We build robot cells that deburr cast and milled aluminium parts. The edges wander by a few millimetres from part to part, so a rigidly held file gouges or misses. We need a robot-mounted air file that gives way sideways.

1. Quantity: about 300 a year. It is a premium tool; reliability comes before price.
2. Filing: 6 mm round shanks, 10 mm stroke and 5,000 strokes a minute at 6 bar, on no more than 170 L/min of free air.
3. Float: 3.5° from the centre in every direction.
4. Side force at the collet: settable from the cell between 12 and 30 N while running. It should stay nearly constant through the float and vary by no more than 15% with direction.
5. Off the edge, the collet returns to centre within 0.5 mm.
6. A flat file may turn no more than 2° either way.
7. No more than 50 N of shaking force may reach the mount.
8. Bracket: four M6 screws on 24 x 70 mm, and two 6 mm dowels 40 mm apart, centred between them in line with the 70.
9. Supplies at the robot: oiled air at 6 bar in 8 mm tube, dry air regulated from 2 to 5 bar in 4 mm tube, and 24 V.
10. Size: at most 155 mm above the bracket, and 370 mm long when running, over the fittings and without the file. Mass at most 3.5 kg.
11. Surroundings: aluminium filings and oil mist. Exhaust must be silenced and kept away from the work.
12. Operators change files on the robot with ordinary spanners, and trim the stroke rate at the tool with a hand tool.
13. The maker is a precision machine shop with turning, milling and grinding. It has outside suppliers for castings, forgings, sheet metal, heat treatment, plating, anodising, springs, and rubber and plastic mouldings.

The designer's answer:

**What the edge asks**

Two jobs pull against each other. The file must move hard along its axis, 83 times a second, yet lean gently on the work sideways. I treat them as two machines: an air motor that strokes, and a mount that lets the whole motor tilt.

A plain spring mount fails first. If it reaches 30 N at 9 mm of float, it has 3.3 N/mm, so a 2 mm wander of the edge changes the force by nearly 7 N. Air at a set pressure pushes equally hard wherever its piston stands, and the dry line already has a regulator. So air does the centring, and the 24 V stays unused.

For the tilt I compare a ball joint with a gimbal. A ball round the motor also lets it roll, so a flat file needs a separate key. A gimbal has two crossed axes and blocks roll by itself.

The motor passes through the gimbal. Putting the 70.5 mm housing behind it instead would take the running length from 330 to about 400 mm, over the limit.

**Giving way evenly**

The collet nose lies 151 mm ahead of the pivot and the centring pistons 32 mm behind it. Pistons ahead of the pivot would bring the housing closer to the work. At 30 N the pistons must supply 30 × 151 / 32 = 142 N.

Four pistons would each need 142 N in their weakest direction, which is a 19 mm bore at 5 bar, and the force would still vary by 41% round the circle. Eight add up to 2.41 pistons toward one of them and 2.61 between two, a spread of 8%. At 11.5 mm in diameter each would give 52 N, and the collet would get only 25 to 29 N at 5 bar. I make them 12.2 mm, so each gives 0.5 × 116.9 = 58.4 N. At the collet that is 30 to 32 N at 5 bar with the stroke back, 28 to 30 N with it 10 mm forward, and about 12 N at 2 bar.

Each piston seats on the floor of its bush, where its PTFE tip just touches the carrier round the motor. A side load lifts only the pistons that oppose it. The others stay seated, so the centre is a mechanical position and not a balance of pressures.

This stack sets the housing's size. Carrier radius 25, tip 1.5, stem 18.5, head 8 and lift 2.7 add up to 55.7 mm, inside a bore of radius 56. With a 9 mm wall the drum is 130 in diameter. A polyamide ring round the carrier's tail stops the tilt at 3.5°.

The pivot carries the side load and the piston force together, up to 32 + 152 = 184 N. Across a pair of pins that is 92 N each, or 92 / (6 × 6) = 2.6 N/mm² in oil-filled bronze bushes. The journals are hardened steel. Tolerances across each axis would leave too much end play, so every pin tightens onto a shim picked at assembly.

**Stroking without shaking the arm**

A rotary motor with a crank would put more bearings into oily grit. A double-acting piston drives the file directly. The stroking parts weigh about 0.17 kg without the file, and a 10 mm stroke at 83 Hz needs a peak of 0.17 × 0.005 × 524² = 233 N. A 22 mm bore gives 228 N outward and 198 N back at 6 bar; air trapped at each end helps to turn the piston round.

Filling the cylinder to full pressure on every stroke would use about 400 L/min. I restrict the supply with a 1.6 mm jet and a shallow groove, and a loose acetal shuttle switches the air from one side of the piston to the other.

A cylinder fixed to the casing would pass on the whole thrust. I let it float between two springs as a counter-mass. It weighs about 0.30 kg, and the springs, at 5 N/mm each, offset 10,000 / 524² = 0.036 kg of that. So it recoils 0.17 × 10 / 0.264 = 6.4 mm while the file moves 10, and passes 2 × 5 × 3.2 = 32 N. Springs of 6.4 N/mm would pass 43 N, and about 56 N with a 50 g file in the collet. Steel helps here: a module of a third the mass would recoil 27 mm, and there is only 14 mm between its stops.

The collet rod has a hexagon, 16.88 across flats, that slides in a hardened guide nose with 0.12 mm of play. That allows 0.06 / 4.6 rad, or 0.75° either way. With 30 N at the collet and the stroke fully out, the 8 mm piston rod sees about 25 N/mm² of bending at its spanner flats, just behind the mouth of the collet rod. A 10 mm pilot there keeps the bending out of its M6 thread.

**Air in, filings out**

Oiled air enters on the axis through a G1/4 port and a 5 mm bore, past a quarter-turn throttle with a screwdriver slot. The exhaust runs back along flats on the module, through two 5.5 mm ducts and a sintered sleeve, and leaves about 280 mm behind the collet. The narrow gap round the cylinder's tube has 6.6 mm² against the ducts' 47.5, so left open it would blow roughly an eighth forward, at the work. A lip seal in the casing's front wall closes it, with its lip toward the exhaust. The guide then gets little oil from the air, so it is packed with grease at assembly and topped up through its side windows.

A soft rubber boot closes the front, with a fold that takes the tilt. At the rear a rubber lip wipes a seat that is a sphere about the pivot, so its pressure doesn't change with angle. The 8 mm tube hangs on the tilting tail, which swings about 10 mm each way. It needs a loose loop, since any pull there is felt at the collet.

**Making and assembling 300 a year**

At this volume I turn and mill from solid. A cast drum would still need every bore machined, and its wall would have to be free of pores to hold 5 bar. The housing is 6061, and the slender carrier is 7075. Cylinder, drive piston, gimbal pins and guide nose are case-hardened. Only the boot and the dust seal need moulds. The ER11 collet, pivot bushes, silencer, fittings, O-rings, lip seals, shims and screws are bought.

The motor is built as a unit. The carrier is hung in the gimbal, the pins are shimmed, and the gimbal goes into the drum from behind, held by screws through the front wall. The centring ring follows, then the boot and the stop ring. The motor slides through the carrier from the rear and is clamped at the front collar. Seal seat and cover close the back, and the motor comes out the same way for service.

**Against the brief**

- Quantity: 25 a month suits batch machining, but the hours per tool are to be worked out. Reliability: the motor's life is to be tested. Price: not costed.
- Shank: met, with a 6 mm ER11 collet. Stroke and rate: missed slightly, at an estimated 9.2 to 9.8 mm and 4,950 a minute. The jet and supply groove must be opened, within the 20 L/min in hand; their sizes are to be worked out, and tested with a 50 g file in the collet, since its mass slows the stroke.
- Air use: estimated at 150 L/min, and at 150 × 10 / 9.2 × 5,000 / 4,950 = 165 L/min once the jet and groove give the full stroke and rate. With a 50 g file the piston travels 18.3 mm in the cylinder, not 16.4, which makes about 184 L/min, a miss. A lighter collet rod or heavier module must cut that; to be tested.
- Float: met, 3.5° or 9.2 mm at the collet.
- Side force: met on average over direction and stroke, with 58.4 × 2.51 × 32 / 156 = 30 N at 5 bar and 12 N at 2 bar. The weakest direction with the stroke forward still misses by 2 N, with only 58.4 × 2.41 × 32 / 161 = 28 N, and nothing is in hand for friction, so both ends of the range are to be measured at the collet. Larger pistons would lift the 2 bar end above 12 N, so the buyer must say whether the average counts; that is still open. Spread with direction: 8% from the pistons alone; any imbalance of the motor, file and hose about the pivot adds to it, most of all at 2 bar, where a 50 g file alone adds 2 × 0.5 / 12 = 8% between up and down. That could pass 15%, so the motor must be balanced about the pivot with a file and hose fitted. The weight and its place are to be worked out and tested. Steadiness through the float depends on O-ring friction and the boot's stiffness; to be tested.
- Return to centre: play in the guide, the module and the gimbal could add up to about ±0.5 mm at worst. A gap at the piston tips counts 151 / 32 = 4.7 times, so 0.1 mm of tolerance or wear adds 0.47 mm. The tips must be fitted to length at assembly, and the return tested.
- File turn: met, 0.75°.
- Shaking force: met at the full rate by calculation, with 32 N for an empty collet and 10 × 0.22 × 5 / 0.264 = 42 N with a 50 g file, plus a little for the drag of the lip seal. Trimming the rate down raises it: at 3,400 a minute, or 356 rad/s, a full stroke gives 10 × 0.22 × 5 / (0.30 − 10,000 / 356²) = 50 N. Any slower it is missed, so the throttle needs a stop that keeps the rate higher. It is to be tested over the whole range of the throttle.
- Bracket: met, four M6 on 24 x 70 mm and a 6 mm hole and slot 40 mm apart. Air supplies: met, 8 and 4 mm fittings.
- Size: met, 138 of 155 mm high and 330 of 370 mm long. Mass: met, about 3 of 3.5 kg.
- Filings and oil mist: both ends of the housing are sealed; life to be tested. The guide is open, and the front seal takes away the air that clears it. Grease can hold filings there, so its wear is to be tested too.
- Exhaust: silenced and led away through the ducts, with a lip seal to close the gap round the cylinder's tube. The greased guide needs a test among filings. A little oily air will still leak forward along the piston rod, so the work is to be checked for oil.
- File change: met, with 14 and 19 mm spanners. Rate trim: met, with a screwdriver.

Two weak spots remain. If the file jams or strikes tip first, the module can hit its metal stops and spoil the motor. Both stops need rubber buffers. And shimming the gimbal pins takes a fitter's time on every tool.

The model that follows doesn't have the wider jet and groove yet, nor the other changes named here. They must be worked out before release.

design.py (build123d, millimetres) builds the pieces and their assembly, and ends with product, the parts list, where each made piece names the folder of its shop programs. Its other words: bodies: what moves as one, the first standing still; joins: how the copies of a body hold; joints: a tree, each at 0 in the pose drawn; holds_by: the pair that keeps a setting, or hand, or load; stops: copies that meet at the end of a range; followers: pushed along until they touch; springs: their two ends; order: each copy with the way it comes from, and how far; show: about six seconds of the product at work; stands: false if it is held, hung or bolted down; mounted: what a wall, door or bench holds; bends: pressed aside as the other moves; yearly: how many are made in a year; spec: the ratings, loads, sizes and flows of such a product; drives: what moves each axis; tools: tool points with their payload; tolerances: datums, sizes and fits that matter, by piece. Part 1 of 3:

FILE: design.py
"""Radially floating air file: a reciprocating air motor hangs in a gimbal and is centred by eight air pistons."""
import math

from build123d import *


# A name that ends in _X is a station along the tool, from the cover's rear face toward the collet.
# Angles about the tool axis run from +y toward +z. A piece's own Z is the axis that it is turned about.

# Fits and edges; clearance comes off the shaft
LAP, RUN, SLIP, PRESS, WIDE_PRESS = 0.03, 0.05, 0.08, 0.03, 0.04
BUSHED = 0.06  # a running fit in a bush that closes by 0.02 as it is pressed in
DOWEL_FIT = 0.02  # a dowel's hole is reamed so much under in one piece, and over in the other
EDGE, LEAD, CORNER_R = 0.3, 0.5, 1.5
PITCH = {2.5: 0.45, 3: 0.5, 4: 0.7, 5: 0.8, 6: 1}
CLEAR = {2.5: 2.9, 3: 3.4, 4: 4.5, 5: 5.5}
FINE = 1  # pitch of the M10, M12 and M16 threads
DRILL_POINT = 0.3  # height of a 118 degree point, in diameters
SQUARE, DIAGONAL = (0, 90, 180, 270), (45, 135, 225, 315)
TOP, BOTTOM = 90, 270

# Main sizes and ratings
LENGTH, NOSE_REACH, CONE_L = 293.3, 95.1, 37.5
DRUM_D, DRUM_L, COVER_T, BOOT_RING_T = 130, 61, 6, 3.5
TILT, STROKE, STROKES_A_MINUTE, MOTOR_BAR, CENTRING_BAR = 3.5, 10, 5000, 6, 5
DRUM_X = COVER_T + DRUM_L
COLLAR_X = DRUM_X + BOOT_RING_T + CONE_L
TIP_X = COLLAR_X + NOSE_REACH
TAIL_X = TIP_X - LENGTH
PIVOT_X, PISTONS_X = 52, 20

# Foot: four M6 on 24 x 70, a 6 H7 hole and a 6 H7 slot 40 apart
FOOT_L, FOOT_W, FOOT_T, FOOT_R = 40, 80, 10, 5
MOUNT_M, MOUNT_GRID = 6, (24, 70)
LOCATOR_D, LOCATOR_DEEP, LOCATOR_SPAN, LOCATOR_SLOT = 6, 8, 40, 7.5
FOOT_M, FOOT_SCREW_L, FOOT_SCREW_X, FOOT_SCREW_SPAN = 5, 12, (37, 62), 25
FOOT_BORE_D, FOOT_BORE_DEEP = 10.5, 5.5
FOOT_DOWEL_D, FOOT_DOWEL_L, FOOT_DOWEL_X, FOOT_DOWEL_DEEP = 4, 8, (32, 62), 5
FOOT_X = DRUM_X - FOOT_L / 2

# Drum and cover
DRUM_CHAMFER, SEAT_R, SEAT_L = 3, 63, 42
AXIS_Z = FOOT_T + SEAT_R
DRUM_BORE, FRONT_WALL, PILOT_L, SWING_L, MOUTH_D = 112, 7, 3, 3, 78
DRUM_RELIEF_D, DRUM_RELIEF_L = 118, 15
BYPASS_D, BYPASS_L, BYPASS_RAMP = 113.4, 6, 2  # lets the front rim O-ring pass the wall screws' holes untouched
WALL_M, WALL_SCREW_L, WALL_SCREW_X, WALL_FLAT_R, WALL_FLAT_L = 4, 16, 18, 64.5, 20
WALL_SEAL, WALL_SEAL_SEAT_D, WALL_SEAL_DEEP = (4, 1), 6.4, 0.8
LABEL_X, LABEL_L, LABEL_W, LABEL_R, LABEL_T = 29, 28, 45, 2, 0.2
COVER_CHAMFER, COVER_M, COVER_SCREW_L, COVER_ANGLES = 0.8, 2.5, 6, (30, 120, 210, 300)
COVER_PLATE, COVER_BORE, COVER_HOLE = 1.3, 120, 56
DOG_D, DOG_L, DOG_GROOVE_W, DOG_GROOVE_ROOT = 1.5, 1.25, 1.6, 117.8  # the cover screws' points stand in a groove
PORT_R, PORT_CLEAR_D, PORT_M = 38.7, 10.5, 5

# Centring ring
RING_L, RING_FLANGE_T, RING_BORE, RING_RECESS_D, RING_RECESS_L = 28, 4.6, 58, 102, 5.5
RING_DOWEL_R, RING_DOWEL_PROUD, RING_NOTCH_W = 58.6, 2.5, 2.6
RIM_SEAL, RIM_ROOT, RIM_GROOVE_W, RIM_GROOVE_SPAN = (108, 2), 108.8, 2.65, 21
GALLERY_X, GALLERY_W, GALLERY_ROOT, FEED_D = 24.5, 4, 108, 2.5
PISTON_ANGLES = [22.5 + 45 * k for k in range(8)]
PISTON_D, PISTON_HEAD_L, PISTON_STEM_D, PISTON_STEM_L, PISTON_GLAND_D, PISTON_LIFT = 12.2, 8, 5, 18.5, 9.6, 2.7
PAD_D, PAD_T, PAD_CROWN_R, PAD_SHANK_D, PAD_SHANK_L, PAD_PRESS = 4.8, 1.5, 30, 3, 3, 0.08
BUSH_D, BUSH_L, BUSH_FLOOR, VENT_D, VENT_R = 14, 23.5, 14.5, 2, 4.4
SEAL_CORD, SEAL_DEEP, SEAL_W, SEAL_LAND = 1.5, 1.25, 2, 2  # glands of the small O-rings
STOP_D, STOP_X, STOP_L, STOP_BORE = 65, 7.5, 4, 55.2

# Rear seal: its lip is bent 0.4 by a seat that is a sphere about the pivot, so it bears alike at every tilt
DUST_LIP_D, DUST_LIP_T, DUST_L, DUST_GRIP = 57, 0.8, 2.3, 1
SPHERE_R, SPHERE_BORE, SPHERE_MOUTH = 55.7, 50.4, 63.2

# Gimbal
PIVOT_D, PIVOT_BORE, PIVOT_L, PIVOT_M, PIVOT_SCREW_L, PIVOT_PCD, PIVOT_SINK_D = 104, 81, 16, 4, 16, 95, 9.2
GIMBAL_D, GIMBAL_BORE, GIMBAL_L, GIMBAL_FLAT_R, BOSS_FLAT_R = 77, 60, 15, 36.5, 26.5
JOURNAL_D, JOURNAL_L, PIVOT_BUSH_D, THRUST_D, THRUST_T = 6, 6, 10, 14, 2  # ISO 2795 flanged bush
JOURNAL_PLAY, END_PLAY = 0.015, 0.02
# Each pin is screwed home on a shim, picked at assembly from 0.1 to 0.5 in steps of 0.05, for 0.02 to 0.07 of end play across an axis
PIN_SHIM_T = 0.3
PIN_M, PIN_HEAD_D, PIN_HEAD_T, PIN_RELIEF_D, PIN_RELIEF_W, PIN_SLOT = 10, 12, 3, 8.6, 1.6, (2.5, 1.5)
INNER_HEAD_R, OUTER_HEAD_R = 35.5, 48.5
INNER_SEAT_R, OUTER_SEAT_R = INNER_HEAD_R - PIN_SHIM_T, OUTER_HEAD_R - PIN_SHIM_T
INNER_THRUST_R, OUTER_THRUST_R = [flat + THRUST_T + END_PLAY for flat in (BOSS_FLAT_R, GIMBAL_FLAT_R)]
PIVOT_FACE_X = DRUM_X - FRONT_WALL

# Carrier, clamp and boot
MOTOR_D, COLLAR_D, COLLAR_L, COLLAR_FACE_D, COLLAR_CHAMFER, SPLIT = 43, 54.9, 10.5, 47, 2.8, 0.4
CARRIER_X, TRACK_D, BOSS_D, BOSS_L, WAIST_D = 8, 50, 57, 16, 48
CLAMP_M, CLAMP_SCREW_L, CLAMP_X, CLAMP_R, CLAMP_SEAT, CLAMP_BORE_D = 3, 16, 102.2, 24.2, 7.6, 6.2
CLAMP_THREAD_L, CLAMP_EXIT_D = 7, 4.5  # the screws leave the collar through a spot face
DOWEL_D, DOWEL_L, DOWEL_X, DOWEL_R, SIGHT_X = 2.5, 6, 100.6, 19, 105.8
BOOT_ROOT_D, BOOT_LIP_D, BOOT_LIP_L = 76.4, 58.6, 2.6
BOOT_WALL, BOOT_FOLD_D, BOOT_FLANGE_D, BOOT_FLANGE_BORE, BOOT_FLANGE_T, BOOT_RECESS = 0.9, 68, 83, 79.5, 1.5, 1.2
BEAD_X, BEAD_W, BEAD_GRIP, BEAD_GROOVE_W, BEAD_ROOT = 95, 3, 1.3, 2.65, 51
BOOT_RING_D, BOOT_RING_BORE, BOOT_RING_LAND, BOOT_PCD, BOOT_M, BOOT_SCREW_L = 105, 77, 1, 92, 4, 10
NECK_X = COLLAR_X - COLLAR_L

# Motor casing and guide nose
CASING_X, CASING_L = -13.4, 126.5
NOSE_X = CASING_X + CASING_L
MODULE_D, MODULE_AF, CASING_WALL, NOSE_PILOT_D, NOSE_PILOT_L = 32, 28, 10.1, 24, 1.5
CASING_WAIST_D, CASING_WAIST_X, CASING_WAIST_L, SHOULDER_D, SHOULDER_L = 38, 24, 66, 47, 2
TUBE_HOLE_D, LIP_ROOM = 15.2, 1.2  # the front seal closes the gap round the cylinder's tube; the hole is flared to clear its lip
ROD_ROOM_D, ROD_ROOM_L = 21, 8  # holds the front seal, and takes the collet rod's end when piston and module are both pushed right back
FLANGE_AF, FLANGE_T, FLANGE_CROWN_R, FLANGE_CORNER_R = 36, 8.1, 45, 8
NOSE_L, NOSE_W, NOSE_TOP, NOSE_BELOW, NOSE_SHOULDER, RIB_W, FLUTE_R, NOSE_BLEND_R = 38.2, 26, 15.9, 8, 7, 9.2, 4, 1
LUG_L, LUG_REACH = 14, 9
GUARD_D, GUARD_DEEP, GUARD_AT, GUARD_CROSS_D, GUARD_CROSS_AT = 4, 9, (-5, 12), 3, 6.5
WINDOW_L, WINDOW_W, WINDOW_X = 24, 7.4, 133.8
HEX_AF, HEX_PLAY, RELIEF_R, OPENING_W, GUIDE_CORNER_R = 17, 0.12, 11, 8.5, 0.6
NOSE_M, NOSE_SCREW_L, NOSE_PCD, NOSE_BORE_D, NOSE_BORE_DEEP = 3, 10, 34, 6, 4.6

# Floating motor module
# It is the rod's counter-mass: on springs of 5 N/mm it is tuned to 29 Hz, recoils about 6 while the collet strokes 10, and passes 32 N to the casing.
# Bore, ports, jet, seats and supply groove go together: at 6 bar they give about 4950 strokes a minute on 150 L/min,
# and the piston turns round on trapped air, short of each buffer.
FLOAT_BACK, FLOAT_OUT, TRAVEL_BACK, TRAVEL_OUT, RECOIL, RECOIL_AHEAD = 5, 9, 7.5, 12.5, 6, 6
SPRING_D, SPRING_WIRE, SPRING_L, SPRING_FREE, SPRING_COILS = 30, 2.4, 24.5, 34.5, 3.2
SHIM_D, SHIM_BORE, SHIM_T = 30, 22, 0.5  # DIN 988
BARREL_L, SLEEVE_D, TUBE_D, CYLINDER_L = 37, 18, 15, 72.2
BORE_D, DRIVE_L, DRIVE_BOSS_D, DRIVE_BOSS_L, UNDERCUT_D, UNDERCUT_W = 22, 7, 16, 2, 26, 1.6
BUFFER_CORD, REAR_BUFFER_BORE, FRONT_BUFFER_BORE, BUFFER_SEAT_L = 3, 17, 15, 1.9
PISTON_RING_W, PISTON_RING_BORE, PISTON_RING_GAP, DRIVE_GROOVE_W, DRIVE_GROOVE_ROOT = 1.5, 19.2, 0.5, 1.6, 19
ROD_D, ROD_PILOT_L, ROD_M, ROD_THREAD_L, ROD_RELIEF_D, ROD_RELIEF_R, ROD_AF, ROD_FLAT_L, ROD_FLAT_AT = 8, 10, 6, 12, 4.6, 0.5, 7, 5, 13
ROD_ROOT_R, ROD_BUSH_D, ROD_FLANGE_D, ROD_FLANGE_T, WIPER_L, WIPER_PRESS = 0.5, 12, 15.8, 2, 3, 0.16
WIPER_D, WIPER_STOP_D, WIPER_STOP_L = ROD_BUSH_D, 10.4, 1.2  # the wiper goes in ahead of the bush; a shoulder holds it against the air behind it
DUCT_D, DUCT_PCD, DUCT_ANGLE, PLUG_M, PLUG_L = 2.5, 27, 180, 3, 3
EXHAUST_D, EXHAUST_Z, EXHAUST_SPAN = 3, 14.5, 5  # open to the front chamber up to 6 of the travel, to the rear one from 10
TIE_M, TIE_SCREW_L, TIE_GRIP, TIE_ANGLES, NOTCH_AT = 2.5, 20, 11.5, (145, 325), (2, 5)
VALVE_DOWEL_D, VALVE_DOWEL_L, VALVE_DOWEL_DEEP, VALVE_DOWEL_ANGLES = 2.5, 10, 4.5, (25, 215)  # they fit one way only
PLATE_D, PLATE_T, PLATE_HOLE, PLATE_DOWEL_HOLE = 31.7, 3, 8, 2.6
VALVE_L, SPOUT_D, SPOUT_L, SPOUT_BORE = 24, 8, 20, 4.5
POCKET_D, POCKET_L, STEP_D, STEP_L, RECESS_D, RECESS_L, JET_D, JET_L = 11, 10, 12, 4.8, 7.5, 0.5, 1.6, 2
SHUTTLE_LIFT, SHUTTLE_FACE_D, SHUTTLE_FACE_L, SHUTTLE_LAND_L, SHUTTLE_TAIL_L = 0.6, 10, 1.8, 1.6, 2.8
SUPPLY_D, SUPPLY_R, SUPPLY_SLANT, SUPPLY_L, SUPPLY_GROOVE_W, SUPPLY_GROOVE_DEEP = 3, 13, 26, 24.5, 3, 1.3
RETURN_R, RETURN_SLANT, RETURN_L, BLEED_D = 12.7, 42, 11.8, 1.2
RETURN_SPOT_D, RETURN_SPOT_DEEP = 3, 1.5  # a spot face square to the return duct, on which its drill starts
CHAMBER_L = DRIVE_L + TRAVEL_BACK + TRAVEL_OUT + 2 * BUFFER_CORD
WALL_X = NOSE_X - CASING_WALL
CYLINDER_X = WALL_X - SHIM_T - SPRING_L - BARREL_L
DRIVE_X = CYLINDER_X + BUFFER_CORD + TRAVEL_BACK
VALVE_X = CYLINDER_X - PLATE_T
SPIGOT_X = VALVE_X - VALVE_L - SPRING_L - SHIM_T

# Collet rod and nut; the collet seat is DIN 6499 size 11
HOLDER_X, HEX_L, HOLDER_D, HOLDER_BORE, HOLDER_BORE_L = 125.4, 29.5, 16, 7.5, 48
HOLDER_NECK_X, HOLDER_NECK_D, HOLDER_NECK_W, HOLDER_NECK_CHAMFER = 184.4, 14.6, 3, 0.4
HOLDER_AF, HOLDER_FLAT_X, HOLDER_FLAT_L = 14, 179.7, 8.4
NUT_D, NUT_L, NUT_AF, NUT_FLAT_L, NUT_TURN = 20.6, 14.1, 19, 8.7, 28
NUT_BORE_L, NUT_RELIEF_D, NUT_RELIEF_W, NUT_THROAT_D = 10.2, 16.3, 2, 12.7
NUT_LIP_D, NUT_LIP_L, NUT_LIP_OFFSET = 11.4, 0.7, 0.5
COLLET_D, COLLET_GAUGE_D, COLLET_L, COLLET_TAPER, COLLET_NOSE, COLLET_FACE_D, SHANK_D = 11.5, 11, 18, 8, 30, 9.3, 6
COLLET_PROUD, COLLET_HEAD_L, COLLET_NECK_D, COLLET_NECK_L, COLLET_SLIT, COLLET_SLITS = 0.5, 2.5, 9.5, 2, 0.3, 4
TAPER_RATE = 2 * math.tan(math.radians(COLLET_TAPER))
NOSE_RATE = 2 * math.tan(math.radians(COLLET_NOSE))
HOLDER_L = TIP_X + COLLET_PROUD - COLLET_HEAD_L - COLLET_NECK_L - (COLLET_D - COLLET_GAUGE_D) / TAPER_RATE - HOLDER_X

# Inlet block, throttle and exhaust
BLOCK_L, BLOCK_W, BLOCK_H, BLOCK_D, BLOCK_CROWN_R, BLOCK_FLANGE_T = 40.2, 36.4, 39, 42.8, 40, 10.5
REBATE_AT = 9.4  # the rebates end in round corners, just inside the neck
THROTTLE_BOSS_D, SPOT_D, SPOT_DEEP = 20.3, 12, 0.6
BLOCK_NECK_D, NECK_GROOVE_X, NECK_GROOVE_R = 30.6, -60.2, 1.9
LEVER_HOLE_D, LEVER_HOLE_X, LEVER_HOLE_DOWN = 3, -47.6, 14.4
BLOCK_M, BLOCK_SCREW_L, BLOCK_PCD, BLOCK_BORE_D, BLOCK_BORE_DEEP = 2.5, 16, 37, 4.9, 2.7
BLOCK_ANGLES = (47, 133, 227, 313)
SOCKET_D, SOCKET_BORE, AIR_D, OUTLET_D, OUTLET_R, CAP_PILOT_L = 13, 8.3, 5, 5.5, 9.5, 2
THROTTLE_X, THROTTLE_SEAT_R, THROTTLE_HEAD_D, THROTTLE_HEAD_T, THROTTLE_FACE_D, SPINDLE_D = -33.5, 18.5, 16, 3, 9, 6
THROTTLE_D, THROTTLE_ABOVE, THROTTLE_BELOW, THROTTLE_M, THROTTLE_SLOT = 10, 7, 11, 12, (1.5, 1.5)
THROTTLE_PLAY, THROTTLE_RELIEF_D, THROTTLE_MOUTH_D, SPANNER_HOLE, SPANNER_SPAN = 0.1, 10.5, 10.9, (1.6, 2), 12
CAP_D, CAP_L, CAP_HOLE_D, CAP_HOLE_X, CAP_HOLE_ANGLES = 38, 22.5, 15, -77.7, (0, BOTTOM)
CAP_BORE, CAP_FLOOR, SILENCER_BORE = 28, 3, 24
STEM_AF, STEM_HEX_L = 19, 7
STEM_D, STEM_SHANK_L, STEM_M, STEM_L, STEM_THREAD_L = 17, 11, 10, 33, 16
G14_D, G14_PITCH, G14_CORE, G14_L = 13.157, 1.337, 11.8, 9  # ISO 228 G1/4


def half_section(points):
    """A half section in the XZ plane from (diameter, z) corners; a third number chamfers that corner."""
    with BuildSketch(Plane.XZ) as sketch:
        with BuildLine():
            Polyline([(d / 2, z) for d, z in chamfered(points)], close=True)
        make_face()
    return sketch.sketch


def chamfered(points):
    """The corners of a closed section, each chamfer as its two ends."""
    corners = []
    for before, (d, z, *size), after in zip(points[-1:] + points[:-1], points, points[1:] + points[:1]):
        for other in (before, after) if size else ():
            share = size[0] / math.hypot((other[0] - d) / 2, other[1] - z)
            corners.append((d + share * (other[0] - d), z + share * (other[1] - z)))
        if not size:
            corners.append((d, z))
    return corners


def groove_section(z, width, root, mouth):
    """A square groove that starts at z, from the diameter of its mouth to that of its root."""
    return half_section([(root, z), (mouth, z), (mouth, z + width), (root, z + width)])


def drilled(d, depth):
    """The room of a blind hole that runs down from the origin and ends in the drill's point."""
    with BuildPart() as hole:
        revolve(half_section([(0, 0), (d, 0), (d, -depth), (0, -depth - DRILL_POINT * d)]), Axis.Z)
    return hole.part


def tapped(d, depth, pitch=None):
    """The room of a blind thread; its core hole runs three pitches deeper."""
    pitch = pitch or PITCH[d]
    core, floor = d - pitch, -depth - 3 * pitch
    with BuildPart() as hole:
        revolve(half_section([(0, 0), (d, 0), (d, -depth), (core, -depth), (core, floor), (0, floor - DRILL_POINT * core)]), Axis.Z)
    return hole.part


def polar(r, angle):
    return r * math.cos(math.radians(angle)), r * math.sin(math.radians(angle))


def radial(angle, r, z):
    """A place at radius r whose Z points away from the axis and whose X points along it."""
    return Plane((*polar(r, angle), z), x_dir=(0, 0, 1), z_dir=(*polar(1, angle), 0)).location


def on_circle(pcd, angles, z):
    return [(*polar(pcd / 2, angle), z) for angle in angles]


def across_corners(af):
    return af / math.cos(math.radians(30))


def lead_in(mouth, bore):
    """The length of a 30 degree lead-in for a seal."""
    return (mouth - bore) / 2 / math.tan(math.radians(30))


UP = (Align.CENTER, Align.CENTER, Align.MIN)
DOWN = (Align.CENTER, Align.CENTER, Align.MAX)


# ---------------------------------------------------------------- the fixed housing

FOOT_SCREWS = [(x - FOOT_X, side * FOOT_SCREW_SPAN / 2) for x in FOOT_SCREW_X for side in (-1, 1)]
FOOT_DOWELS = [(x - FOOT_X, 0) for x in FOOT_DOWEL_X]


def make_foot():
    with BuildPart() as foot:
        with BuildSketch():
            RectangleRounded(FOOT_L, FOOT_W, FOOT_R)
        extrude(amount=FOOT_T)
        chamfer(foot.edges().filter_by(Plane.XY), LEAD)
        with GridLocations(*MOUNT_GRID, 2, 2):
            Hole(MOUNT_M / 2)
        with BuildSketch():
            with Locations((0, -LOCATOR_SPAN / 2)):
                Circle(LOCATOR_D / 2)
            with Locations((0, LOCATOR_SPAN / 2)):
                SlotOverall(LOCATOR_SLOT, LOCATOR_D, rotation=90)
        extrude(amount=LOCATOR_DEEP, mode=Mode.SUBTRACT)
        with BuildSketch():
            with Locations(*FOOT_SCREWS):
                Circle(FOOT_BORE_D / 2)
            with Locations(*FOOT_SCREWS[2:]):  # the front counterbores open to the front
                Rectangle(FOOT_BORE_D, FOOT_BORE_D, align=(Align.MIN, Align.CENTER))
        extrude(amount=FOOT_BORE_DEEP, mode=Mode.SUBTRACT)
        with Locations(*FOOT_SCREWS):
            Hole(CLEAR[FOOT_M] / 2)
        with Locations(*[(x, y, FOOT_T) for x, y in FOOT_DOWELS]):
            Cylinder((FOOT_DOWEL_D + DOWEL_FIT) / 2, FOOT_DOWEL_DEEP, align=DOWN, mode=Mode.SUBTRACT)
    return foot.part


WALL_Z, WALL_SCREW_Z, BOOT_RECESS_D = DRUM_L - FRONT_WALL, WALL_SCREW_X - COVER_T, BOOT_FLANGE_D + 2 * LEAD
DRUM_SECTION = [(DRUM_D, 0, EDGE), (DRUM_D, DRUM_L, DRUM_CHAMFER), (BOOT_RECESS_D, DRUM_L), (BOOT_RECESS_D, DRUM_L - BOOT_RECESS),
                (MOUTH_D, DRUM_L - BOOT_RECESS, LEAD), (MOUTH_D, WALL_Z + SWING_L), (PIVOT_BORE, WALL_Z + SWING_L), (PIVOT_BORE, WALL_Z),
                (PIVOT_D, WALL_Z), (PIVOT_D, WALL_Z - PILOT_L, LEAD), (DRUM_BORE, WALL_Z - PILOT_L), (DRUM_BORE, 1.5), (DRUM_BORE + 1.2, 0)]
BYPASS_SECTION = [(DRUM_BORE, WALL_SCREW_Z - BYPASS_L / 2 - BYPASS_RAMP), (BYPASS_D, WALL_SCREW_Z - BYPASS_L / 2),
                  (BYPASS_D, WALL_SCREW_Z + BYPASS_L / 2), (DRUM_BORE, WALL_SCREW_Z + BYPASS_L / 2 + BYPASS_RAMP)]
DOWEL_SEAT_D, RING_DOWEL_DEEP = DOWEL_D - DOWEL_FIT, DOWEL_L - RING_DOWEL_PROUD + LEAD
DRUM_RELIEF = (WALL_Z - PILOT_L - DRUM_RELIEF_L, DRUM_RELIEF_L, DRUM_RELIEF_D, DRUM_BORE)
FOOT_THREAD_L = FOOT_SCREW_L - (FOOT_T - FOOT_BORE_DEEP) + 1


def make_drum():
    with BuildPart() as drum:
        revolve(half_section(DRUM_SECTION), Axis.Z)
        revolve(groove_section(*DRUM_RELIEF), Axis.Z, mode=Mode.SUBTRACT)
        revolve(half_section(BYPASS_SECTION), Axis.Z, mode=Mode.SUBTRACT)
        with Locations(Location((*polar(RING_DOWEL_R, TOP), 0), (180, 0, 0))):
            add(drilled(DOWEL_SEAT_D, RING_DOWEL_DEEP), mode=Mode.SUBTRACT)
        # seat for the foot; the rear threads run through the wall
        with Locations(radial(BOTTOM, SEAT_R, DRUM_L - SEAT_L / 2)):
            Box(SEAT_L, FOOT_W, FOOT_T, align=UP, mode=Mode.SUBTRACT)
        with Locations(radial(BOTTOM, SEAT_R, FOOT_X - COVER_T)):
            with Locations(*FOOT_SCREWS[:2]):
                Hole(FOOT_M / 2, FOOT_SCREW_L)
            with Locations(*FOOT_SCREWS[2:]):
                add(tapped(FOOT_M, FOOT_THREAD_L), mode=Mode.SUBTRACT)
            with Locations(*FOOT_DOWELS):
                Cylinder((FOOT_DOWEL_D - DOWEL_FIT) / 2, FOOT_DOWEL_DEEP, align=DOWN, mode=Mode.SUBTRACT)
        # flats and sealed holes of the wall screws
        with Locations(*[radial(angle, WALL_FLAT_R, WALL_FLAT_L / 2) for angle in DIAGONAL]):
            Box(WALL_FLAT_L, WALL_FLAT_L, 1, align=UP, mode=Mode.SUBTRACT)
        with Locations(*[radial(angle, WALL_FLAT_R, WALL_SCREW_Z) for angle in DIAGONAL]):
            CounterBoreHole(CLEAR[WALL_M] / 2, WALL_SEAL_SEAT_D / 2, WALL_SEAL_DEEP, WALL_SCREW_L)
        # front wall: threads for the boot ring, countersinks for the pivot ring's screws
        with Locations(*on_circle(BOOT_PCD, SQUARE, DRUM_L)):
            Hole(BOOT_M / 2, FRONT_WALL)
        with Locations(*on_circle(PIVOT_PCD, DIAGONAL, DRUM_L)):
            CounterSinkHole(CLEAR[PIVOT_M] / 2, PIVOT_SINK_D / 2, FRONT_WALL, 90)
    return drum.part


COVER_SECTION = [(DRUM_D, 0, COVER_CHAMFER), (DRUM_D, COVER_T, EDGE), (COVER_BORE, COVER_T, EDGE), (COVER_BORE, COVER_PLATE),
                 (COVER_HOLE, COVER_PLATE, EDGE), (COVER_HOLE, 0, EDGE)]


def make_rear_cover():
    with BuildPart() as cover:
        revolve(half_section(COVER_SECTION), Axis.Z)
        with Locations(polar(PORT_R, BOTTOM)):
            Hole(PORT_CLEAR_D / 2)
        with Locations(*[radial(angle, DRUM_D / 2, COVER_T / 2) for angle in COVER_ANGLES]):
            Hole(COVER_M / 2, COVER_SCREW_L)
    return cover.part


def make_label():
    with BuildPart() as label:
        with BuildSketch(Plane.XZ):
            RectangleRounded(LABEL_W, LABEL_L, LABEL_R)
        extrude(amount=-DRUM_D)
        Cylinder(DRUM_D / 2 + LABEL_T, 2 * LABEL_L, mode=Mode.INTERSECT)
        Cylinder(DRUM_D / 2, 2 * LABEL_L, mode=Mode.SUBTRACT)
    return label.part


BOOT_RING_SECTION = [(BOOT_RING_D, 0), (BOOT_RING_D, BOOT_RING_T, LEAD), (BOOT_RING_BORE, BOOT_RING_T, EDGE),
                     (BOOT_RING_BORE, BOOT_RING_T - BOOT_RING_LAND), (BOOT_FLANGE_BORE, 0)]


def make_boot_ring():
    with BuildPart() as ring:
        revolve(half_section(BOOT_RING_SECTION), Axis.Z)
        with Locations(*on_circle(BOOT_PCD, SQUARE, 0)):
            Hole(CLEAR[BOOT_M] / 2)
    return ring.part


BOOT_X = DRUM_X - BOOT_RECESS
BOOT_L, BOOT_ROOT_Z = NECK_X - BOOT_X, BOOT_RECESS + BOOT_RING_T - LEAD


def make_boot():
    """Soft NBR, 50 Shore A. The cone tilts with the carrier, whose groove squeezes its bead; the fold under the boot ring takes the motion."""
    root, lip, fold, flange, bore = [d / 2 for d in (BOOT_ROOT_D, BOOT_LIP_D, BOOT_FOLD_D, BOOT_FLANGE_D, BOOT_FLANGE_BORE)]
    skirt, bead, lip_z = (COLLAR_D + EDGE) / 2, (BEAD_ROOT - BEAD_GRIP) / 2, BOOT_L - BOOT_LIP_L
    bead_rear, bead_front = [BEAD_X - BOOT_X + side * BEAD_W / 2 for side in (-1, 1)]
    slope = math.atan((root - lip) / (lip_z - BOOT_ROOT_Z))
    inside = root - BOOT_WALL / math.cos(slope)
    with BuildPart() as boot:
        with BuildSketch(Plane.XZ):
            with BuildLine():
                Polyline((fold, 0), (flange, 0), (flange, BOOT_FLANGE_T), (bore, BOOT_FLANGE_T), (bore, BOOT_WALL), (fold, BOOT_WALL))
                TangentArc((fold, BOOT_WALL), (fold, BOOT_ROOT_Z - BOOT_WALL), tangent=(-1, 0))
                Polyline((fold, BOOT_ROOT_Z - BOOT_WALL), (root, BOOT_ROOT_Z - BOOT_WALL), (root, BOOT_ROOT_Z), (lip, lip_z), (lip, BOOT_L),
                         (skirt, BOOT_L), (skirt, bead_front), (bead, bead_front), (bead, bead_rear),
                         (inside - (bead_rear - BOOT_ROOT_Z) * math.tan(slope), bead_rear), (inside, BOOT_ROOT_Z), (fold, BOOT_ROOT_Z))
                TangentArc((fold, BOOT_ROOT_Z), (fold, 0), tangent=(-1, 0))
            make_face()
        revolve(axis=Axis.Z)
    return boot.part


DUST_SECTION = [(MOTOR_D - DUST_GRIP, 0), (DUST_LIP_D, 0), (DUST_LIP_D, DUST_LIP_T), (SHOULDER_D, DUST_LIP_T, LEAD), (SHOULDER_D, DUST_L),
                (MOTOR_D - DUST_GRIP, DUST_L, EDGE)]


def make_dust_seal():
    """Its hub grips the motor, against the casing's shoulder; its lip wipes the seal seat."""
    with BuildPart() as seal:
        revolve(half_section(DUST_SECTION), Axis.Z)
    return seal.part


SEAL_SEAT_L, SPHERE_Z = STOP_X - COVER_PLATE, PIVOT_X - COVER_PLATE
SPHERE_ENDS = [(d, SPHERE_Z - math.sqrt(SPHERE_R ** 2 - d ** 2 / 4)) for d in (SPHERE_MOUTH, SPHERE_BORE)]
SEAL_SEAT_SECTION = [(STOP_D - 2 * SLIP, 0, EDGE), (STOP_D - 2 * SLIP, SEAL_SEAT_L), (SPHERE_MOUTH, SEAL_SEAT_L), *SPHERE_ENDS, (SPHERE_BORE, 0)]


def make_seal_seat():
    with BuildPart() as seat:
        revolve(half_section(SEAL_SEAT_SECTION), Axis.Z)
        with BuildSketch(Plane.XZ):
            with BuildLine():
                face = RadiusArc(*[(d / 2, z) for d, z in SPHERE_ENDS], SPHERE_R)
                Line(face @ 1, face @ 0)
            make_face()
        revolve(axis=Axis.Z, mode=Mode.SUBTRACT)
    return seat.part


# ---------------------------------------------------------------- centring

PISTONS_Z, GALLERY_Z, STOP_SEAT_Z = PISTONS_X - COVER_T, GALLERY_X - COVER_T, STOP_X + STOP_L - COVER_T
FEED_Z = GALLERY_Z - LEAD
PISTON_R = TRACK_D / 2 + PAD_T + PISTON_STEM_L  # the underside of a piston's head, at rest
BUSH_R = PISTON_R - BUSH_FLOOR
RING_D = DRUM_BORE - SLIP
RING_SECTION = [(COVER_BORE - SLIP, -RING_FLANGE_T, EDGE), (COVER_BORE - SLIP, 0), (RING_D, 0), (RING_D, RING_L, LEAD),
                (RING_RECESS_D, RING_L, EDGE), (RING_RECESS_D, RING_L - RING_RECESS_L), (RING_BORE, RING_L - RING_RECESS_L, LEAD),
                (RING_BORE, STOP_SEAT_Z), (STOP_D, STOP_SEAT_Z), (STOP_D, -RING_FLANGE_T, EDGE)]
RIM_SEAL_Z = [PISTONS_Z + side * RIM_GROOVE_SPAN / 2 for side in (-1, 1)]
RING_GROOVES = [*[(z - RIM_GROOVE_W / 2, RIM_GROOVE_W, RIM_ROOT, DRUM_BORE) for z in RIM_SEAL_Z],
                (GALLERY_Z - GALLERY_W / 2, GALLERY_W, GALLERY_ROOT, DRUM_BORE)]
DOG_GROOVE = (-COVER_T / 2 - DOG_GROOVE_W / 2, DOG_GROOVE_W, DOG_GROOVE_ROOT, COVER_BORE)
WALL_THREAD_L, PORT_THREAD_L, PORT_L = WALL_SCREW_L - (WALL_FLAT_R - DRUM_BORE / 2) + 1.5, 6, FEED_Z + FEED_D / 2 + LEAD


def make_cylinder_ring():
    """Its origin is the shoulder that bears on the drum."""
    with BuildPart() as ring:
        revolve(half_section(RING_SECTION), Axis.Z)
        for groove in (*RING_GROOVES, DOG_GROOVE):
            revolve(groove_section(*groove), Axis.Z, mode=Mode.SUBTRACT)
        # the notch takes the drum's dowel, which brings the wall screws' threads under their holes
        with BuildSketch():
            SlotCenterPoint(polar(COVER_BORE / 2, TOP), polar(RING_DOWEL_R, TOP), RING_NOTCH_W)
        extrude(amount=-RING_FLANGE_T, mode=Mode.SUBTRACT)
        with Locations(*[radial(angle, DRUM_BORE / 2, PISTONS_Z) for angle in PISTON_ANGLES]):
            CounterBoreHole(PISTON_D / 2, BUSH_D / 2, DRUM_BORE / 2 - BUSH_R, DRUM_BORE / 2 - TRACK_D / 2)
        with Locations(*[radial(angle, DRUM_BORE / 2, WALL_SCREW_Z) for angle in DIAGONAL]):
            add(tapped(WALL_M, WALL_THREAD_L), mode=Mode.SUBTRACT)
        # compliance air: the port, and the feed from it to the gallery
        with Locations(Location((*polar(PORT_R, BOTTOM), 0), (180, 0, 0))):
            Cylinder(PORT_CLEAR_D / 2, RING_FLANGE_T, align=UP, mode=Mode.SUBTRACT)
            Cylinder(PORT_M / 2, PORT_THREAD_L, align=DOWN, mode=Mode.SUBTRACT)
            add(drilled(PORT_M - PITCH[PORT_M], PORT_L), mode=Mode.SUBTRACT)
        with Locations(radial(BOTTOM, DRUM_BORE / 2, FEED_Z)):
            add(drilled(FEED_D, DRUM_BORE / 2 - PORT_R), mode=Mode.SUBTRACT)
    return ring.part


BUSH_SECTION = [(BUSH_D + WIDE_PRESS, 0, LEAD), (BUSH_D + WIDE_PRESS, BUSH_L), (PISTON_D + 0.8, BUSH_L), (PISTON_D, BUSH_L - 1),
                (PISTON_D, BUSH_FLOOR), (PISTON_STEM_D, BUSH_FLOOR, EDGE), (PISTON_STEM_D, 0)]


def make_piston_bush():
    with BuildPart() as bush:
        revolve(half_section(BUSH_SECTION), Axis.Z)
        with Locations((VENT_R, 0, 0)):  # vents the room under the piston's head
            Hole(VENT_D / 2, BUSH_FLOOR + 1)
    return bush.part


PAD_HOLE_L = PAD_SHANK_L + LEAD
PISTON_SECTION = [(0, -PISTON_STEM_L), (PISTON_STEM_D - RUN, -PISTON_STEM_L, EDGE), (PISTON_STEM_D - RUN, 0), (PISTON_D - BUSHED, 0, EDGE),
                  (PISTON_D - BUSHED, PISTON_HEAD_L, LEAD), (0, PISTON_HEAD_L)]
PISTON_GROOVE = (SEAL_LAND, SEAL_W, PISTON_GLAND_D, PISTON_D)


def make_centring_piston():
    """Its origin is the underside of the head. Its O-ring is greased, and squeezed only 13%."""
    with BuildPart() as piston:
        revolve(half_section(PISTON_SECTION), Axis.Z)
        revolve(groove_section(*PISTON_GROOVE), Axis.Z, mode=Mode.SUBTRACT)
        with Locations(Location((0, 0, -PISTON_STEM_L), (180, 0, 0))):
            add(drilled(PAD_SHANK_D, PAD_HOLE_L), mode=Mode.SUBTRACT)
    return piston.part


PAD_SECTION = [(0, -PAD_T), (PAD_D, -PAD_T), (PAD_D, 0), (PAD_SHANK_D + PAD_PRESS, 0), (PAD_SHANK_D + PAD_PRESS, PAD_SHANK_L, EDGE), (0, PAD_SHANK_L)]


def make_piston_tip():
    """A crowned pad of carbon-filled PTFE, on which the carrier slides as it tilts; its origin is the shoulder."""
    with BuildPart() as tip:
        revolve(half_section(PAD_SECTION), Axis.Z)
        with BuildSketch(Plane.XZ):
            with Locations((0, -PAD_T)):
                Rectangle(PAD_D, PAD_T, align=Align.MIN)
            with Locations((0, PAD_CROWN_R - PAD_T)):
                Circle(PAD_CROWN_R, mode=Mode.SUBTRACT)
        revolve(axis=Axis.Z, mode=Mode.SUBTRACT)
    return tip.part


STOP_SECTION = [(STOP_D - 2 * SLIP, 0), (STOP_D - 2 * SLIP, STOP_L, LEAD), (STOP_BORE, STOP_L), (STOP_BORE, 0, LEAD)]


def make_stop_ring():
    with BuildPart() as ring:
        revolve(half_section(STOP_SECTION), Axis.Z)
    return ring.part


# ---------------------------------------------------------------- gimbal

PIVOT_SECTION = [(PIVOT_D - SLIP, -PIVOT_L, LEAD), (PIVOT_D - SLIP, 0, LEAD), (PIVOT_BORE, 0, LEAD), (PIVOT_BORE, -PIVOT_L, LEAD)]
PIVOT_Z, PIVOT_THREAD_L = PIVOT_X - PIVOT_FACE_X, PIVOT_SCREW_L - FRONT_WALL + 1.5
YAW_PINS, PITCH_PINS = (TOP, BOTTOM), (0, 180)


def pin_seat():
    """The room of a gimbal pin: a bored pilot above the seat, the thread below it."""
    with BuildPart() as room:
        Cylinder(PIN_HEAD_D / 2, 2 * PIN_HEAD_T, align=UP)
        Cylinder(PIN_M / 2, PIN_M, align=DOWN)
    return room.part


def make_pivot_ring():
    """Its origin is the face that bears on the drum's front wall."""
    with BuildPart() as ring:
        revolve(half_section(PIVOT_SECTION), Axis.Z)
        with Locations(*[radial(angle, OUTER_SEAT_R, PIVOT_Z) for angle in YAW_PINS]):
            add(pin_seat(), mode=Mode.SUBTRACT)
        with Locations(*on_circle(PIVOT_PCD, DIAGONAL, 0)):
            add(tapped(PIVOT_M, PIVOT_THREAD_L), mode=Mode.SUBTRACT)
    return ring.part


GIMBAL_SECTION = [(GIMBAL_D, -GIMBAL_L / 2, LEAD), (GIMBAL_D, GIMBAL_L / 2, LEAD), (GIMBAL_BORE, GIMBAL_L / 2, LEAD), (GIMBAL_BORE, -GIMBAL_L / 2, LEAD)]


def make_gimbal_ring():
    with BuildPart() as ring:
        revolve(half_section(GIMBAL_SECTION), Axis.Z)
        with Locations(*[radial(angle, GIMBAL_FLAT_R, 0) for angle in YAW_PINS]):
            Box(GIMBAL_L, GIMBAL_BORE, GIMBAL_L, align=UP, mode=Mode.SUBTRACT)
            Hole(PIVOT_BUSH_D / 2, GIMBAL_L)
        with Locations(*[radial(angle, INNER_SEAT_R, 0) for angle in PITCH_PINS]):
            add(pin_seat(), mode=Mode.SUBTRACT)
    return ring.part


INNER_PIN_L, OUTER_PIN_L = INNER_HEAD_R - INNER_THRUST_R, OUTER_HEAD_R - OUTER_THRUST_R


def pin_section(length):
    return [(0, -JOURNAL_L), (JOURNAL_D - JOURNAL_PLAY, -JOURNAL_L, LEAD), (JOURNAL_D - JOURNAL_PLAY, 0), (PIN_M, 0, 0.7), (PIN_M, length),
            (PIN_HEAD_D - LAP, length, EDGE), (PIN_HEAD_D - LAP, length + PIN_HEAD_T, EDGE), (0, length + PIN_HEAD_T)]


def pin_relief(length):
    return length - PIN_RELIEF_W, PIN_RELIEF_W, PIN_RELIEF_D, PIN_M


def gimbal_pin(length):
    """A shoulder screw, centred and stopped by its head; its origin is the thrust face, at that length from the head."""
    with BuildPart() as pin:
        revolve(half_section(pin_section(length)), Axis.Z)
        revolve(groove_section(*pin_relief(length)), Axis.Z, mode=Mode.SUBTRACT)
        with Locations((0, 0, length + PIN_HEAD_T)):
            Box(PIN_HEAD_D, *PIN_SLOT, align=DOWN, mode=Mode.SUBTRACT)
    return pin.part


def make_outer_pin():
    return gimbal_pin(OUTER_PIN_L)


def make_inner_pin():
    return gimbal_pin(INNER_PIN_L)


def collar_front(z):
    """The collar's chamfered front, whose face lies at z."""
    return [(COLLAR_D, z - COLLAR_CHAMFER), (COLLAR_FACE_D, z), (MOTOR_D, z, EDGE)]


NECK_Z, COLLAR_Z = NECK_X - PIVOT_X, COLLAR_X - PIVOT_X
CARRIER_SECTION = [(TRACK_D, CARRIER_X - PIVOT_X, 1), (TRACK_D, -BOSS_L / 2), (BOSS_D, -BOSS_L / 2, LEAD), (BOSS_D, BOSS_L / 2),
                   (COLLAR_D, BOSS_L / 2), *collar_front(COLLAR_Z), (MOTOR_D, CARRIER_X - PIVOT_X, LEAD)]
BEAD_Z = BEAD_X - PIVOT_X - BEAD_GROOVE_W / 2
CARRIER_GROOVES = [(BOSS_L / 2, BEAD_Z - BEAD_W - BOSS_L / 2, WAIST_D, BOSS_D), (BEAD_Z, BEAD_GROOVE_W, BEAD_ROOT, BOSS_D)]


def make_carrier():
    """Its origin is the pivot. Its front is the lower half of the clamp collar."""
    with BuildPart() as carrier:
        revolve(half_section(CARRIER_SECTION), Axis.Z)
        for groove in CARRIER_GROOVES:
            revolve(groove_section(*groove), Axis.Z, mode=Mode.SUBTRACT)
        with Locations(*[radial(angle, BOSS_FLAT_R, 0) for angle in PITCH_PINS]):
            Box(BOSS_L, BOSS_D, BOSS_L, align=UP, mode=Mode.SUBTRACT)
            Hole(PIVOT_BUSH_D / 2, BOSS_L)
        with Locations((0, -SPLIT / 2, NECK_Z)):
            Box(BOSS_D, BOSS_D, COLLAR_L, align=(Align.CENTER, Align.MIN, Align.MIN), mode=Mode.SUBTRACT)
        with Locations(radial(BOTTOM, CLAMP_THREAD_L, CLAMP_X - PIVOT_X)):
            with GridLocations(0, 2 * CLAMP_R, 1, 2):
                Cylinder(CLAMP_EXIT_D / 2, CLAMP_SCREW_L, align=UP, mode=Mode.SUBTRACT)
                Hole(CLAMP_M / 2, CLAMP_THREAD_L)
    return carrier.part


CLAMP_SECTION = [(COLLAR_D, SPLIT / 2, LEAD), *collar_front(COLLAR_L), (MOTOR_D, SPLIT / 2, EDGE)]


def make_clamp_cap():
    with BuildPart() as cap:
        revolve(half_section(CLAMP_SECTION), Axis.Z)
        split(bisect_by=Plane.ZX.offset(SPLIT / 2))
        with Locations(radial(TOP, CLAMP_SEAT, CLAMP_X - NECK_X)):
            with GridLocations(0, 2 * CLAMP_R, 1, 2):
                Cylinder(CLAMP_BORE_D / 2, CLAMP_SCREW_L, align=UP, mode=Mode.SUBTRACT)
                Hole(CLEAR[CLAMP_M] / 2, CLAMP_SEAT)
        with Locations(*[radial(TOP, COLLAR_D / 2, x - NECK_X) for x in (DOWEL_X, SIGHT_X)]):
            Hole(DOWEL_SEAT_D / 2, COLLAR_L)
    return cap.part


# ---------------------------------------------------------------- the air motor's housing

SHOULDER_Z = CARRIER_X - CASING_X  # the casing stops here on the carrier's rear face
ROD_ROOM_Z = CASING_L + NOSE_PILOT_L - ROD_ROOM_L
CASING_SECTION = [(MOTOR_D - RUN, 0, LEAD), (MOTOR_D - RUN, SHOULDER_Z - SHOULDER_L), (SHOULDER_D, SHOULDER_Z - SHOULDER_L, EDGE),
                  (SHOULDER_D, SHOULDER_Z, EDGE), (MOTOR_D - RUN, SHOULDER_Z), (MOTOR_D - RUN, CASING_L, LEAD), (NOSE_PILOT_D - RUN, CASING_L),
                  (NOSE_PILOT_D - RUN, CASING_L + NOSE_PILOT_L, EDGE), (ROD_ROOM_D, CASING_L + NOSE_PILOT_L, EDGE), (ROD_ROOM_D, ROD_ROOM_Z),
                  (TUBE_HOLE_D, ROD_ROOM_Z, LIP_ROOM), (TUBE_HOLE_D, CASING_L - CASING_WALL), (MODULE_D, CASING_L - CASING_WALL), (MODULE_D, 0, LEAD)]
CASING_WAIST = (CASING_WAIST_X - CASING_X, CASING_WAIST_L, CASING_WAIST_D, MOTOR_D)
NOSE_THREAD_L = NOSE_SCREW_L - (FLANGE_T - NOSE_BORE_DEEP) + 1.5
BLOCK_THREAD_L = BLOCK_SCREW_L - (BLOCK_FLANGE_T - BLOCK_BORE_DEEP) + 1.8
DOWEL_HOLE = (DOWEL_D + 0.1, MOTOR_D / 2 - DOWEL_R + LEAD)


def make_motor_casing():
    with BuildPart() as casing:
        revolve(half_section(CASING_SECTION), Axis.Z)
        revolve(groove_section(*CASING_WAIST), Axis.Z, mode=Mode.SUBTRACT)
        with Locations(*on_circle(NOSE_PCD, DIAGONAL, CASING_L)):
            add(tapped(NOSE_M, NOSE_THREAD_L), mode=Mode.SUBTRACT)
        with Locations(*[Location(at, (180, 0, 0)) for at in on_circle(BLOCK_PCD, BLOCK_ANGLES, 0)]):
            add(tapped(BLOCK_M, BLOCK_THREAD_L), mode=Mode.SUBTRACT)
        with Locations(radial(TOP, MOTOR_D / 2, DOWEL_X - CASING_X)):
            add(drilled(*DOWEL_HOLE), mode=Mode.SUBTRACT)
    return casing.part


def cushion(width, height, crown_r):
    """A rectangle whose four sides are crowned."""
    with BuildSketch() as sketch:
        Rectangle(2 * width, 2 * height)
        for angle, size in zip(SQUARE, (width, height, width, height)):
            with Locations(polar(size / 2 - crown_r, angle)):
                Circle(crown_r, mode=Mode.INTERSECT)
    return sketch.sketch


def flange_outline():
    with BuildSketch() as sketch:
        add(cushion(FLANGE_AF, FLANGE_AF, FLANGE_CROWN_R))
        fillet([v for v in sketch.vertices() if abs(v.Y) > 1], FLANGE_CORNER_R)
    return sketch.sketch


def nose_outline():
    """The guide's section: a top rib, with a flute on each side for the screws."""
    side = NOSE_W / 2
    with BuildSketch() as sketch:
        with Locations((0, -NOSE_BELOW)):
            Rectangle(NOSE_W, NOSE_BELOW + NOSE_TOP, align=(Align.CENTER, Align.MIN))
        with Locations((RIB_W / 2 + side, NOSE_SHOULDER + side), (-LUG_REACH - side, NOSE_SHOULDER + side)):
            RectangleRounded(NOSE_W, NOSE_W, FLUTE_R, mode=Mode.SUBTRACT)
        fillet([v for v in sketch.vertices() if abs(v.X) > side - EDGE or v.Y > NOSE_TOP - EDGE], NOSE_BLEND_R)
    return sketch.sketch


def guide_way():
    """The hexagon that keeps the rod from turning, with three chip reliefs and the opening below."""
    flat, corner = HEX_AF / 2, across_corners(HEX_AF) / 2
    slope = math.tan(math.radians(30))
    ridge = (RELIEF_R - corner) / (1 - slope)
    half = [(OPENING_W / 2, -corner - EDGE), (OPENING_W / 2, -corner + OPENING_W / 2 * slope), (flat, -corner / 2), (flat, flat - RELIEF_R),
            (RELIEF_R, 0), (flat, RELIEF_R - flat), (flat, corner / 2), (ridge, RELIEF_R - ridge)]
    with BuildSketch() as sketch:
        Polygon(*half, (0, RELIEF_R), *[(-x, y) for x, y in reversed(half)], align=None)
        fillet([v for v in sketch.vertices() if math.hypot(v.X, v.Y) > corner - EDGE and v.Y > -flat], GUIDE_CORNER_R)
    return sketch.sketch


NOSE_PILOT_DEEP = NOSE_PILOT_L + EDGE

def make_guide_nose():
    """Case-hardened, like the hexagon that runs in it, and bright nickel-plated outside."""
    with BuildPart() as nose:
        extrude(flange_outline(), FLANGE_T)
        chamfer(nose.edges().group_by(Axis.Z)[-1], LEAD)
        extrude(nose_outline(), NOSE_L)
        fillet(nose.faces().filter_by(Plane.XY).sort_by(Axis.Z)[1].inner_wires()[0].edges(), NOSE_BLEND_R)
        # behind the guard's lug the near flute is as deep as the far one
        with BuildPart(mode=Mode.SUBTRACT) as flute:
            with Locations((-RIB_W / 2, NOSE_SHOULDER, FLANGE_T)):
                Box(NOSE_W, NOSE_W, NOSE_L - FLANGE_T - LUG_L, align=(Align.MAX, Align.MIN, Align.MIN))
            fillet(flute.edges(), FLUTE_R)
        extrude(guide_way(), NOSE_L, mode=Mode.SUBTRACT)
        Cylinder(NOSE_PILOT_D / 2, NOSE_PILOT_DEEP, align=UP, mode=Mode.SUBTRACT)
        with BuildSketch(Plane.YZ):
            with Locations((0, WINDOW_X - NOSE_X)):
                SlotOverall(WINDOW_L, WINDOW_W, rotation=90)
        extrude(amount=FLANGE_AF / 2, both=True, mode=Mode.SUBTRACT)
        with Locations(*on_circle(NOSE_PCD, DIAGONAL, FLANGE_T)):
            CounterBoreHole(CLEAR[NOSE_M] / 2, NOSE_BORE_D / 2, NOSE_BORE_DEEP, FLANGE_T)
        # socket and cross hole for a wire guard
        with Locations((*GUARD_AT, NOSE_L)):
            add(drilled(GUARD_D, GUARD_DEEP), mode=Mode.SUBTRACT)
        with Locations(Pos(0, GUARD_AT[1]) * radial(180, LUG_REACH, NOSE_L - GUARD_CROSS_AT)):
            add(drilled(GUARD_CROSS_D, LUG_REACH + GUARD_AT[0]), mode=Mode.SUBTRACT)
    return nose.part


SPIGOT_Z, CAP_Z, THROTTLE_Z = SPIGOT_X - CASING_X, TAIL_X + CAP_L - CASING_X, THROTTLE_X - CASING_X
BLOCK_REAR_Z, BLOCK_FRONT_Z = CAP_Z - CAP_PILOT_L, VALVE_X - VALVE_L - FLOAT_BACK - CASING_X
SOCKET_FLOOR_Z = BLOCK_FRONT_Z - SPOUT_L - 1
BLOCK_SECTION = [(CAP_BORE - RUN, BLOCK_REAR_Z, EDGE), (CAP_BORE - RUN, CAP_Z), (BLOCK_NECK_D, CAP_Z), (BLOCK_NECK_D, -BLOCK_L),
                 (BLOCK_D, -BLOCK_L), (BLOCK_D, 0), (MODULE_D - SLIP, 0), (MODULE_D - SLIP, SPIGOT_Z, LEAD), (SOCKET_D, SPIGOT_Z),
                 (SOCKET_D, BLOCK_FRONT_Z, EDGE), (SOCKET_BORE, BLOCK_FRONT_Z, EDGE), (SOCKET_BORE, SOCKET_FLOOR_Z),
                 (AIR_D, SOCKET_FLOOR_Z), (AIR_D, BLOCK_REAR_Z)]
SPOUT_GROOVE = (BLOCK_FRONT_Z - SEAL_LAND - SEAL_W, SEAL_W, SPOUT_D + 2 * SEAL_DEEP, SOCKET_BORE)  # the spout touches only its O-ring
STEM_TAP_L = STEM_L - CAP_L + CAP_PILOT_L + 1.5
THROTTLE_THREAD_L = THROTTLE_SEAT_R - THROTTLE_BELOW - THROTTLE_PLAY
THROTTLE_TAP_L = THROTTLE_THREAD_L + 1.2 * FINE
THROTTLE_CORE_L = THROTTLE_TAP_L + 1.6 * FINE


def rebate_outline(side, boss):
    """A rebate beside the top or bottom rib, in the block's X and Z; the throttle's boss stands out of the top rib."""
    with BuildSketch() as sketch:
        with Locations((side * (REBATE_AT + BLOCK_W / 2), -BLOCK_FLANGE_T)):
            RectangleRounded(BLOCK_W, BLOCK_L - BLOCK_FLANGE_T + CORNER_R, CORNER_R, align=(Align.CENTER, Align.MAX))
        if boss:
            with Locations((0, THROTTLE_Z)):
                Circle(THROTTLE_BOSS_D / 2, mode=Mode.SUBTRACT)
    return sketch.sketch


def make_inlet_block():
    """Its origin is the face that bears on the casing. Air runs along the axis, exhaust through the two ducts beside it."""
    with BuildPart() as block:
        revolve(half_section(BLOCK_SECTION), Axis.Z)
        revolve(groove_section(*SPOUT_GROOVE), Axis.Z, mode=Mode.SUBTRACT)
        with BuildSketch(Plane.XY.offset(BLOCK_REAR_Z)):
            add(cushion(BLOCK_W, BLOCK_H, BLOCK_CROWN_R))
        extrude(amount=BLOCK_FRONT_Z - BLOCK_REAR_Z, mode=Mode.INTERSECT)
        with Locations((0, 0, NECK_GROOVE_X - CASING_X)):
            Torus(BLOCK_NECK_D / 2, NECK_GROOVE_R, mode=Mode.SUBTRACT)
        for way, boss in ((-1, True), (1, False)):
            with BuildSketch(Plane.XZ.offset(way * REBATE_AT)):
                add([rebate_outline(side, boss) for side in (-1, 1)])
            extrude(amount=way * BLOCK_H, mode=Mode.SUBTRACT)
        with Locations(radial(TOP, BLOCK_H / 2, THROTTLE_Z)):
            Cylinder(SPOT_D / 2, SPOT_DEEP, align=DOWN, mode=Mode.SUBTRACT)
        with Locations(*on_circle(BLOCK_PCD, BLOCK_ANGLES, -BLOCK_FLANGE_T)):
            Cylinder(BLOCK_BORE_D / 2, 2 * BLOCK_BORE_DEEP, mode=Mode.SUBTRACT)
            Cylinder(CLEAR[BLOCK_M] / 2, BLOCK_FLANGE_T, align=UP, mode=Mode.SUBTRACT)
        with Locations(Location((0, 0, BLOCK_REAR_Z), (180, 0, 0))):
            add(tapped(STEM_M, STEM_TAP_L, FINE), mode=Mode.SUBTRACT)
        with GridLocations(2 * OUTLET_R, 0, 2, 1):  # exhaust ducts
            Hole(OUTLET_D / 2)
        # throttle bore, with a lead-in for the O-ring beyond the thread
        with Locations(radial(BOTTOM, THROTTLE_SEAT_R, THROTTLE_Z)):
            Cylinder(THROTTLE_HEAD_D / 2 + LEAD, THROTTLE_HEAD_T, align=UP, mode=Mode.SUBTRACT)
            Cylinder(THROTTLE_M / 2, THROTTLE_TAP_L, align=DOWN, mode=Mode.SUBTRACT)
            Cylinder((THROTTLE_M - FINE) / 2, THROTTLE_CORE_L, align=DOWN, mode=Mode.SUBTRACT)
            Cylinder(THROTTLE_D / 2, THROTTLE_SEAT_R + THROTTLE_ABOVE + THROTTLE_PLAY, align=DOWN, mode=Mode.SUBTRACT)
            with Locations((0, 0, -THROTTLE_CORE_L)):
                Cone(THROTTLE_D / 2, THROTTLE_MOUTH_D / 2, lead_in(THROTTLE_MOUTH_D, THROTTLE_D), align=DOWN, mode=Mode.SUBTRACT)
        with Locations(Pos(0, -LEVER_HOLE_DOWN) * radial(0, 0, LEVER_HOLE_X - CASING_X)):
            Hole(LEVER_HOLE_D / 2)
    return block.part


SPINDLE_Z = THROTTLE_SEAT_R + THROTTLE_HEAD_T
THROTTLE_SECTION = [(0, -THROTTLE_ABOVE), (THROTTLE_D - RUN, -THROTTLE_ABOVE, LEAD), (THROTTLE_D - RUN, THROTTLE_BELOW, EDGE),
                    (SPINDLE_D - SLIP, THROTTLE_BELOW), (SPINDLE_D - SLIP, SPINDLE_Z, EDGE), (0, SPINDLE_Z)]
THROTTLE_GROOVE = (AIR_D, SEAL_W, THROTTLE_D - 2 * SEAL_DEEP, THROTTLE_D)


def make_throttle():
    """A plug cock, turned with a screwdriver; its origin is the middle of the cross hole."""
    with BuildPart() as throttle:
        revolve(half_section(THROTTLE_SECTION), Axis.Z)
        revolve(groove_section(*THROTTLE_GROOVE), Axis.Z, mode=Mode.SUBTRACT)
        with Locations(radial(0, 0, 0)):
            Hole(AIR_D / 2)
        with Locations((0, 0, SPINDLE_Z)):
            Box(THROTTLE_D, *THROTTLE_SLOT, align=DOWN, mode=Mode.SUBTRACT)
    return throttle.part


THROTTLE_BUSH_SECTION = [(THROTTLE_M, -THROTTLE_THREAD_L, 0.7), (THROTTLE_M, 0), (THROTTLE_HEAD_D, 0), (THROTTLE_HEAD_D, THROTTLE_HEAD_T - 1.2),
                         (THROTTLE_FACE_D, THROTTLE_HEAD_T), (SPINDLE_D, THROTTLE_HEAD_T), (SPINDLE_D, -THROTTLE_THREAD_L, EDGE)]
THROTTLE_BUSH_RELIEF = (-2 * FINE, 2 * FINE, THROTTLE_RELIEF_D, THROTTLE_M)
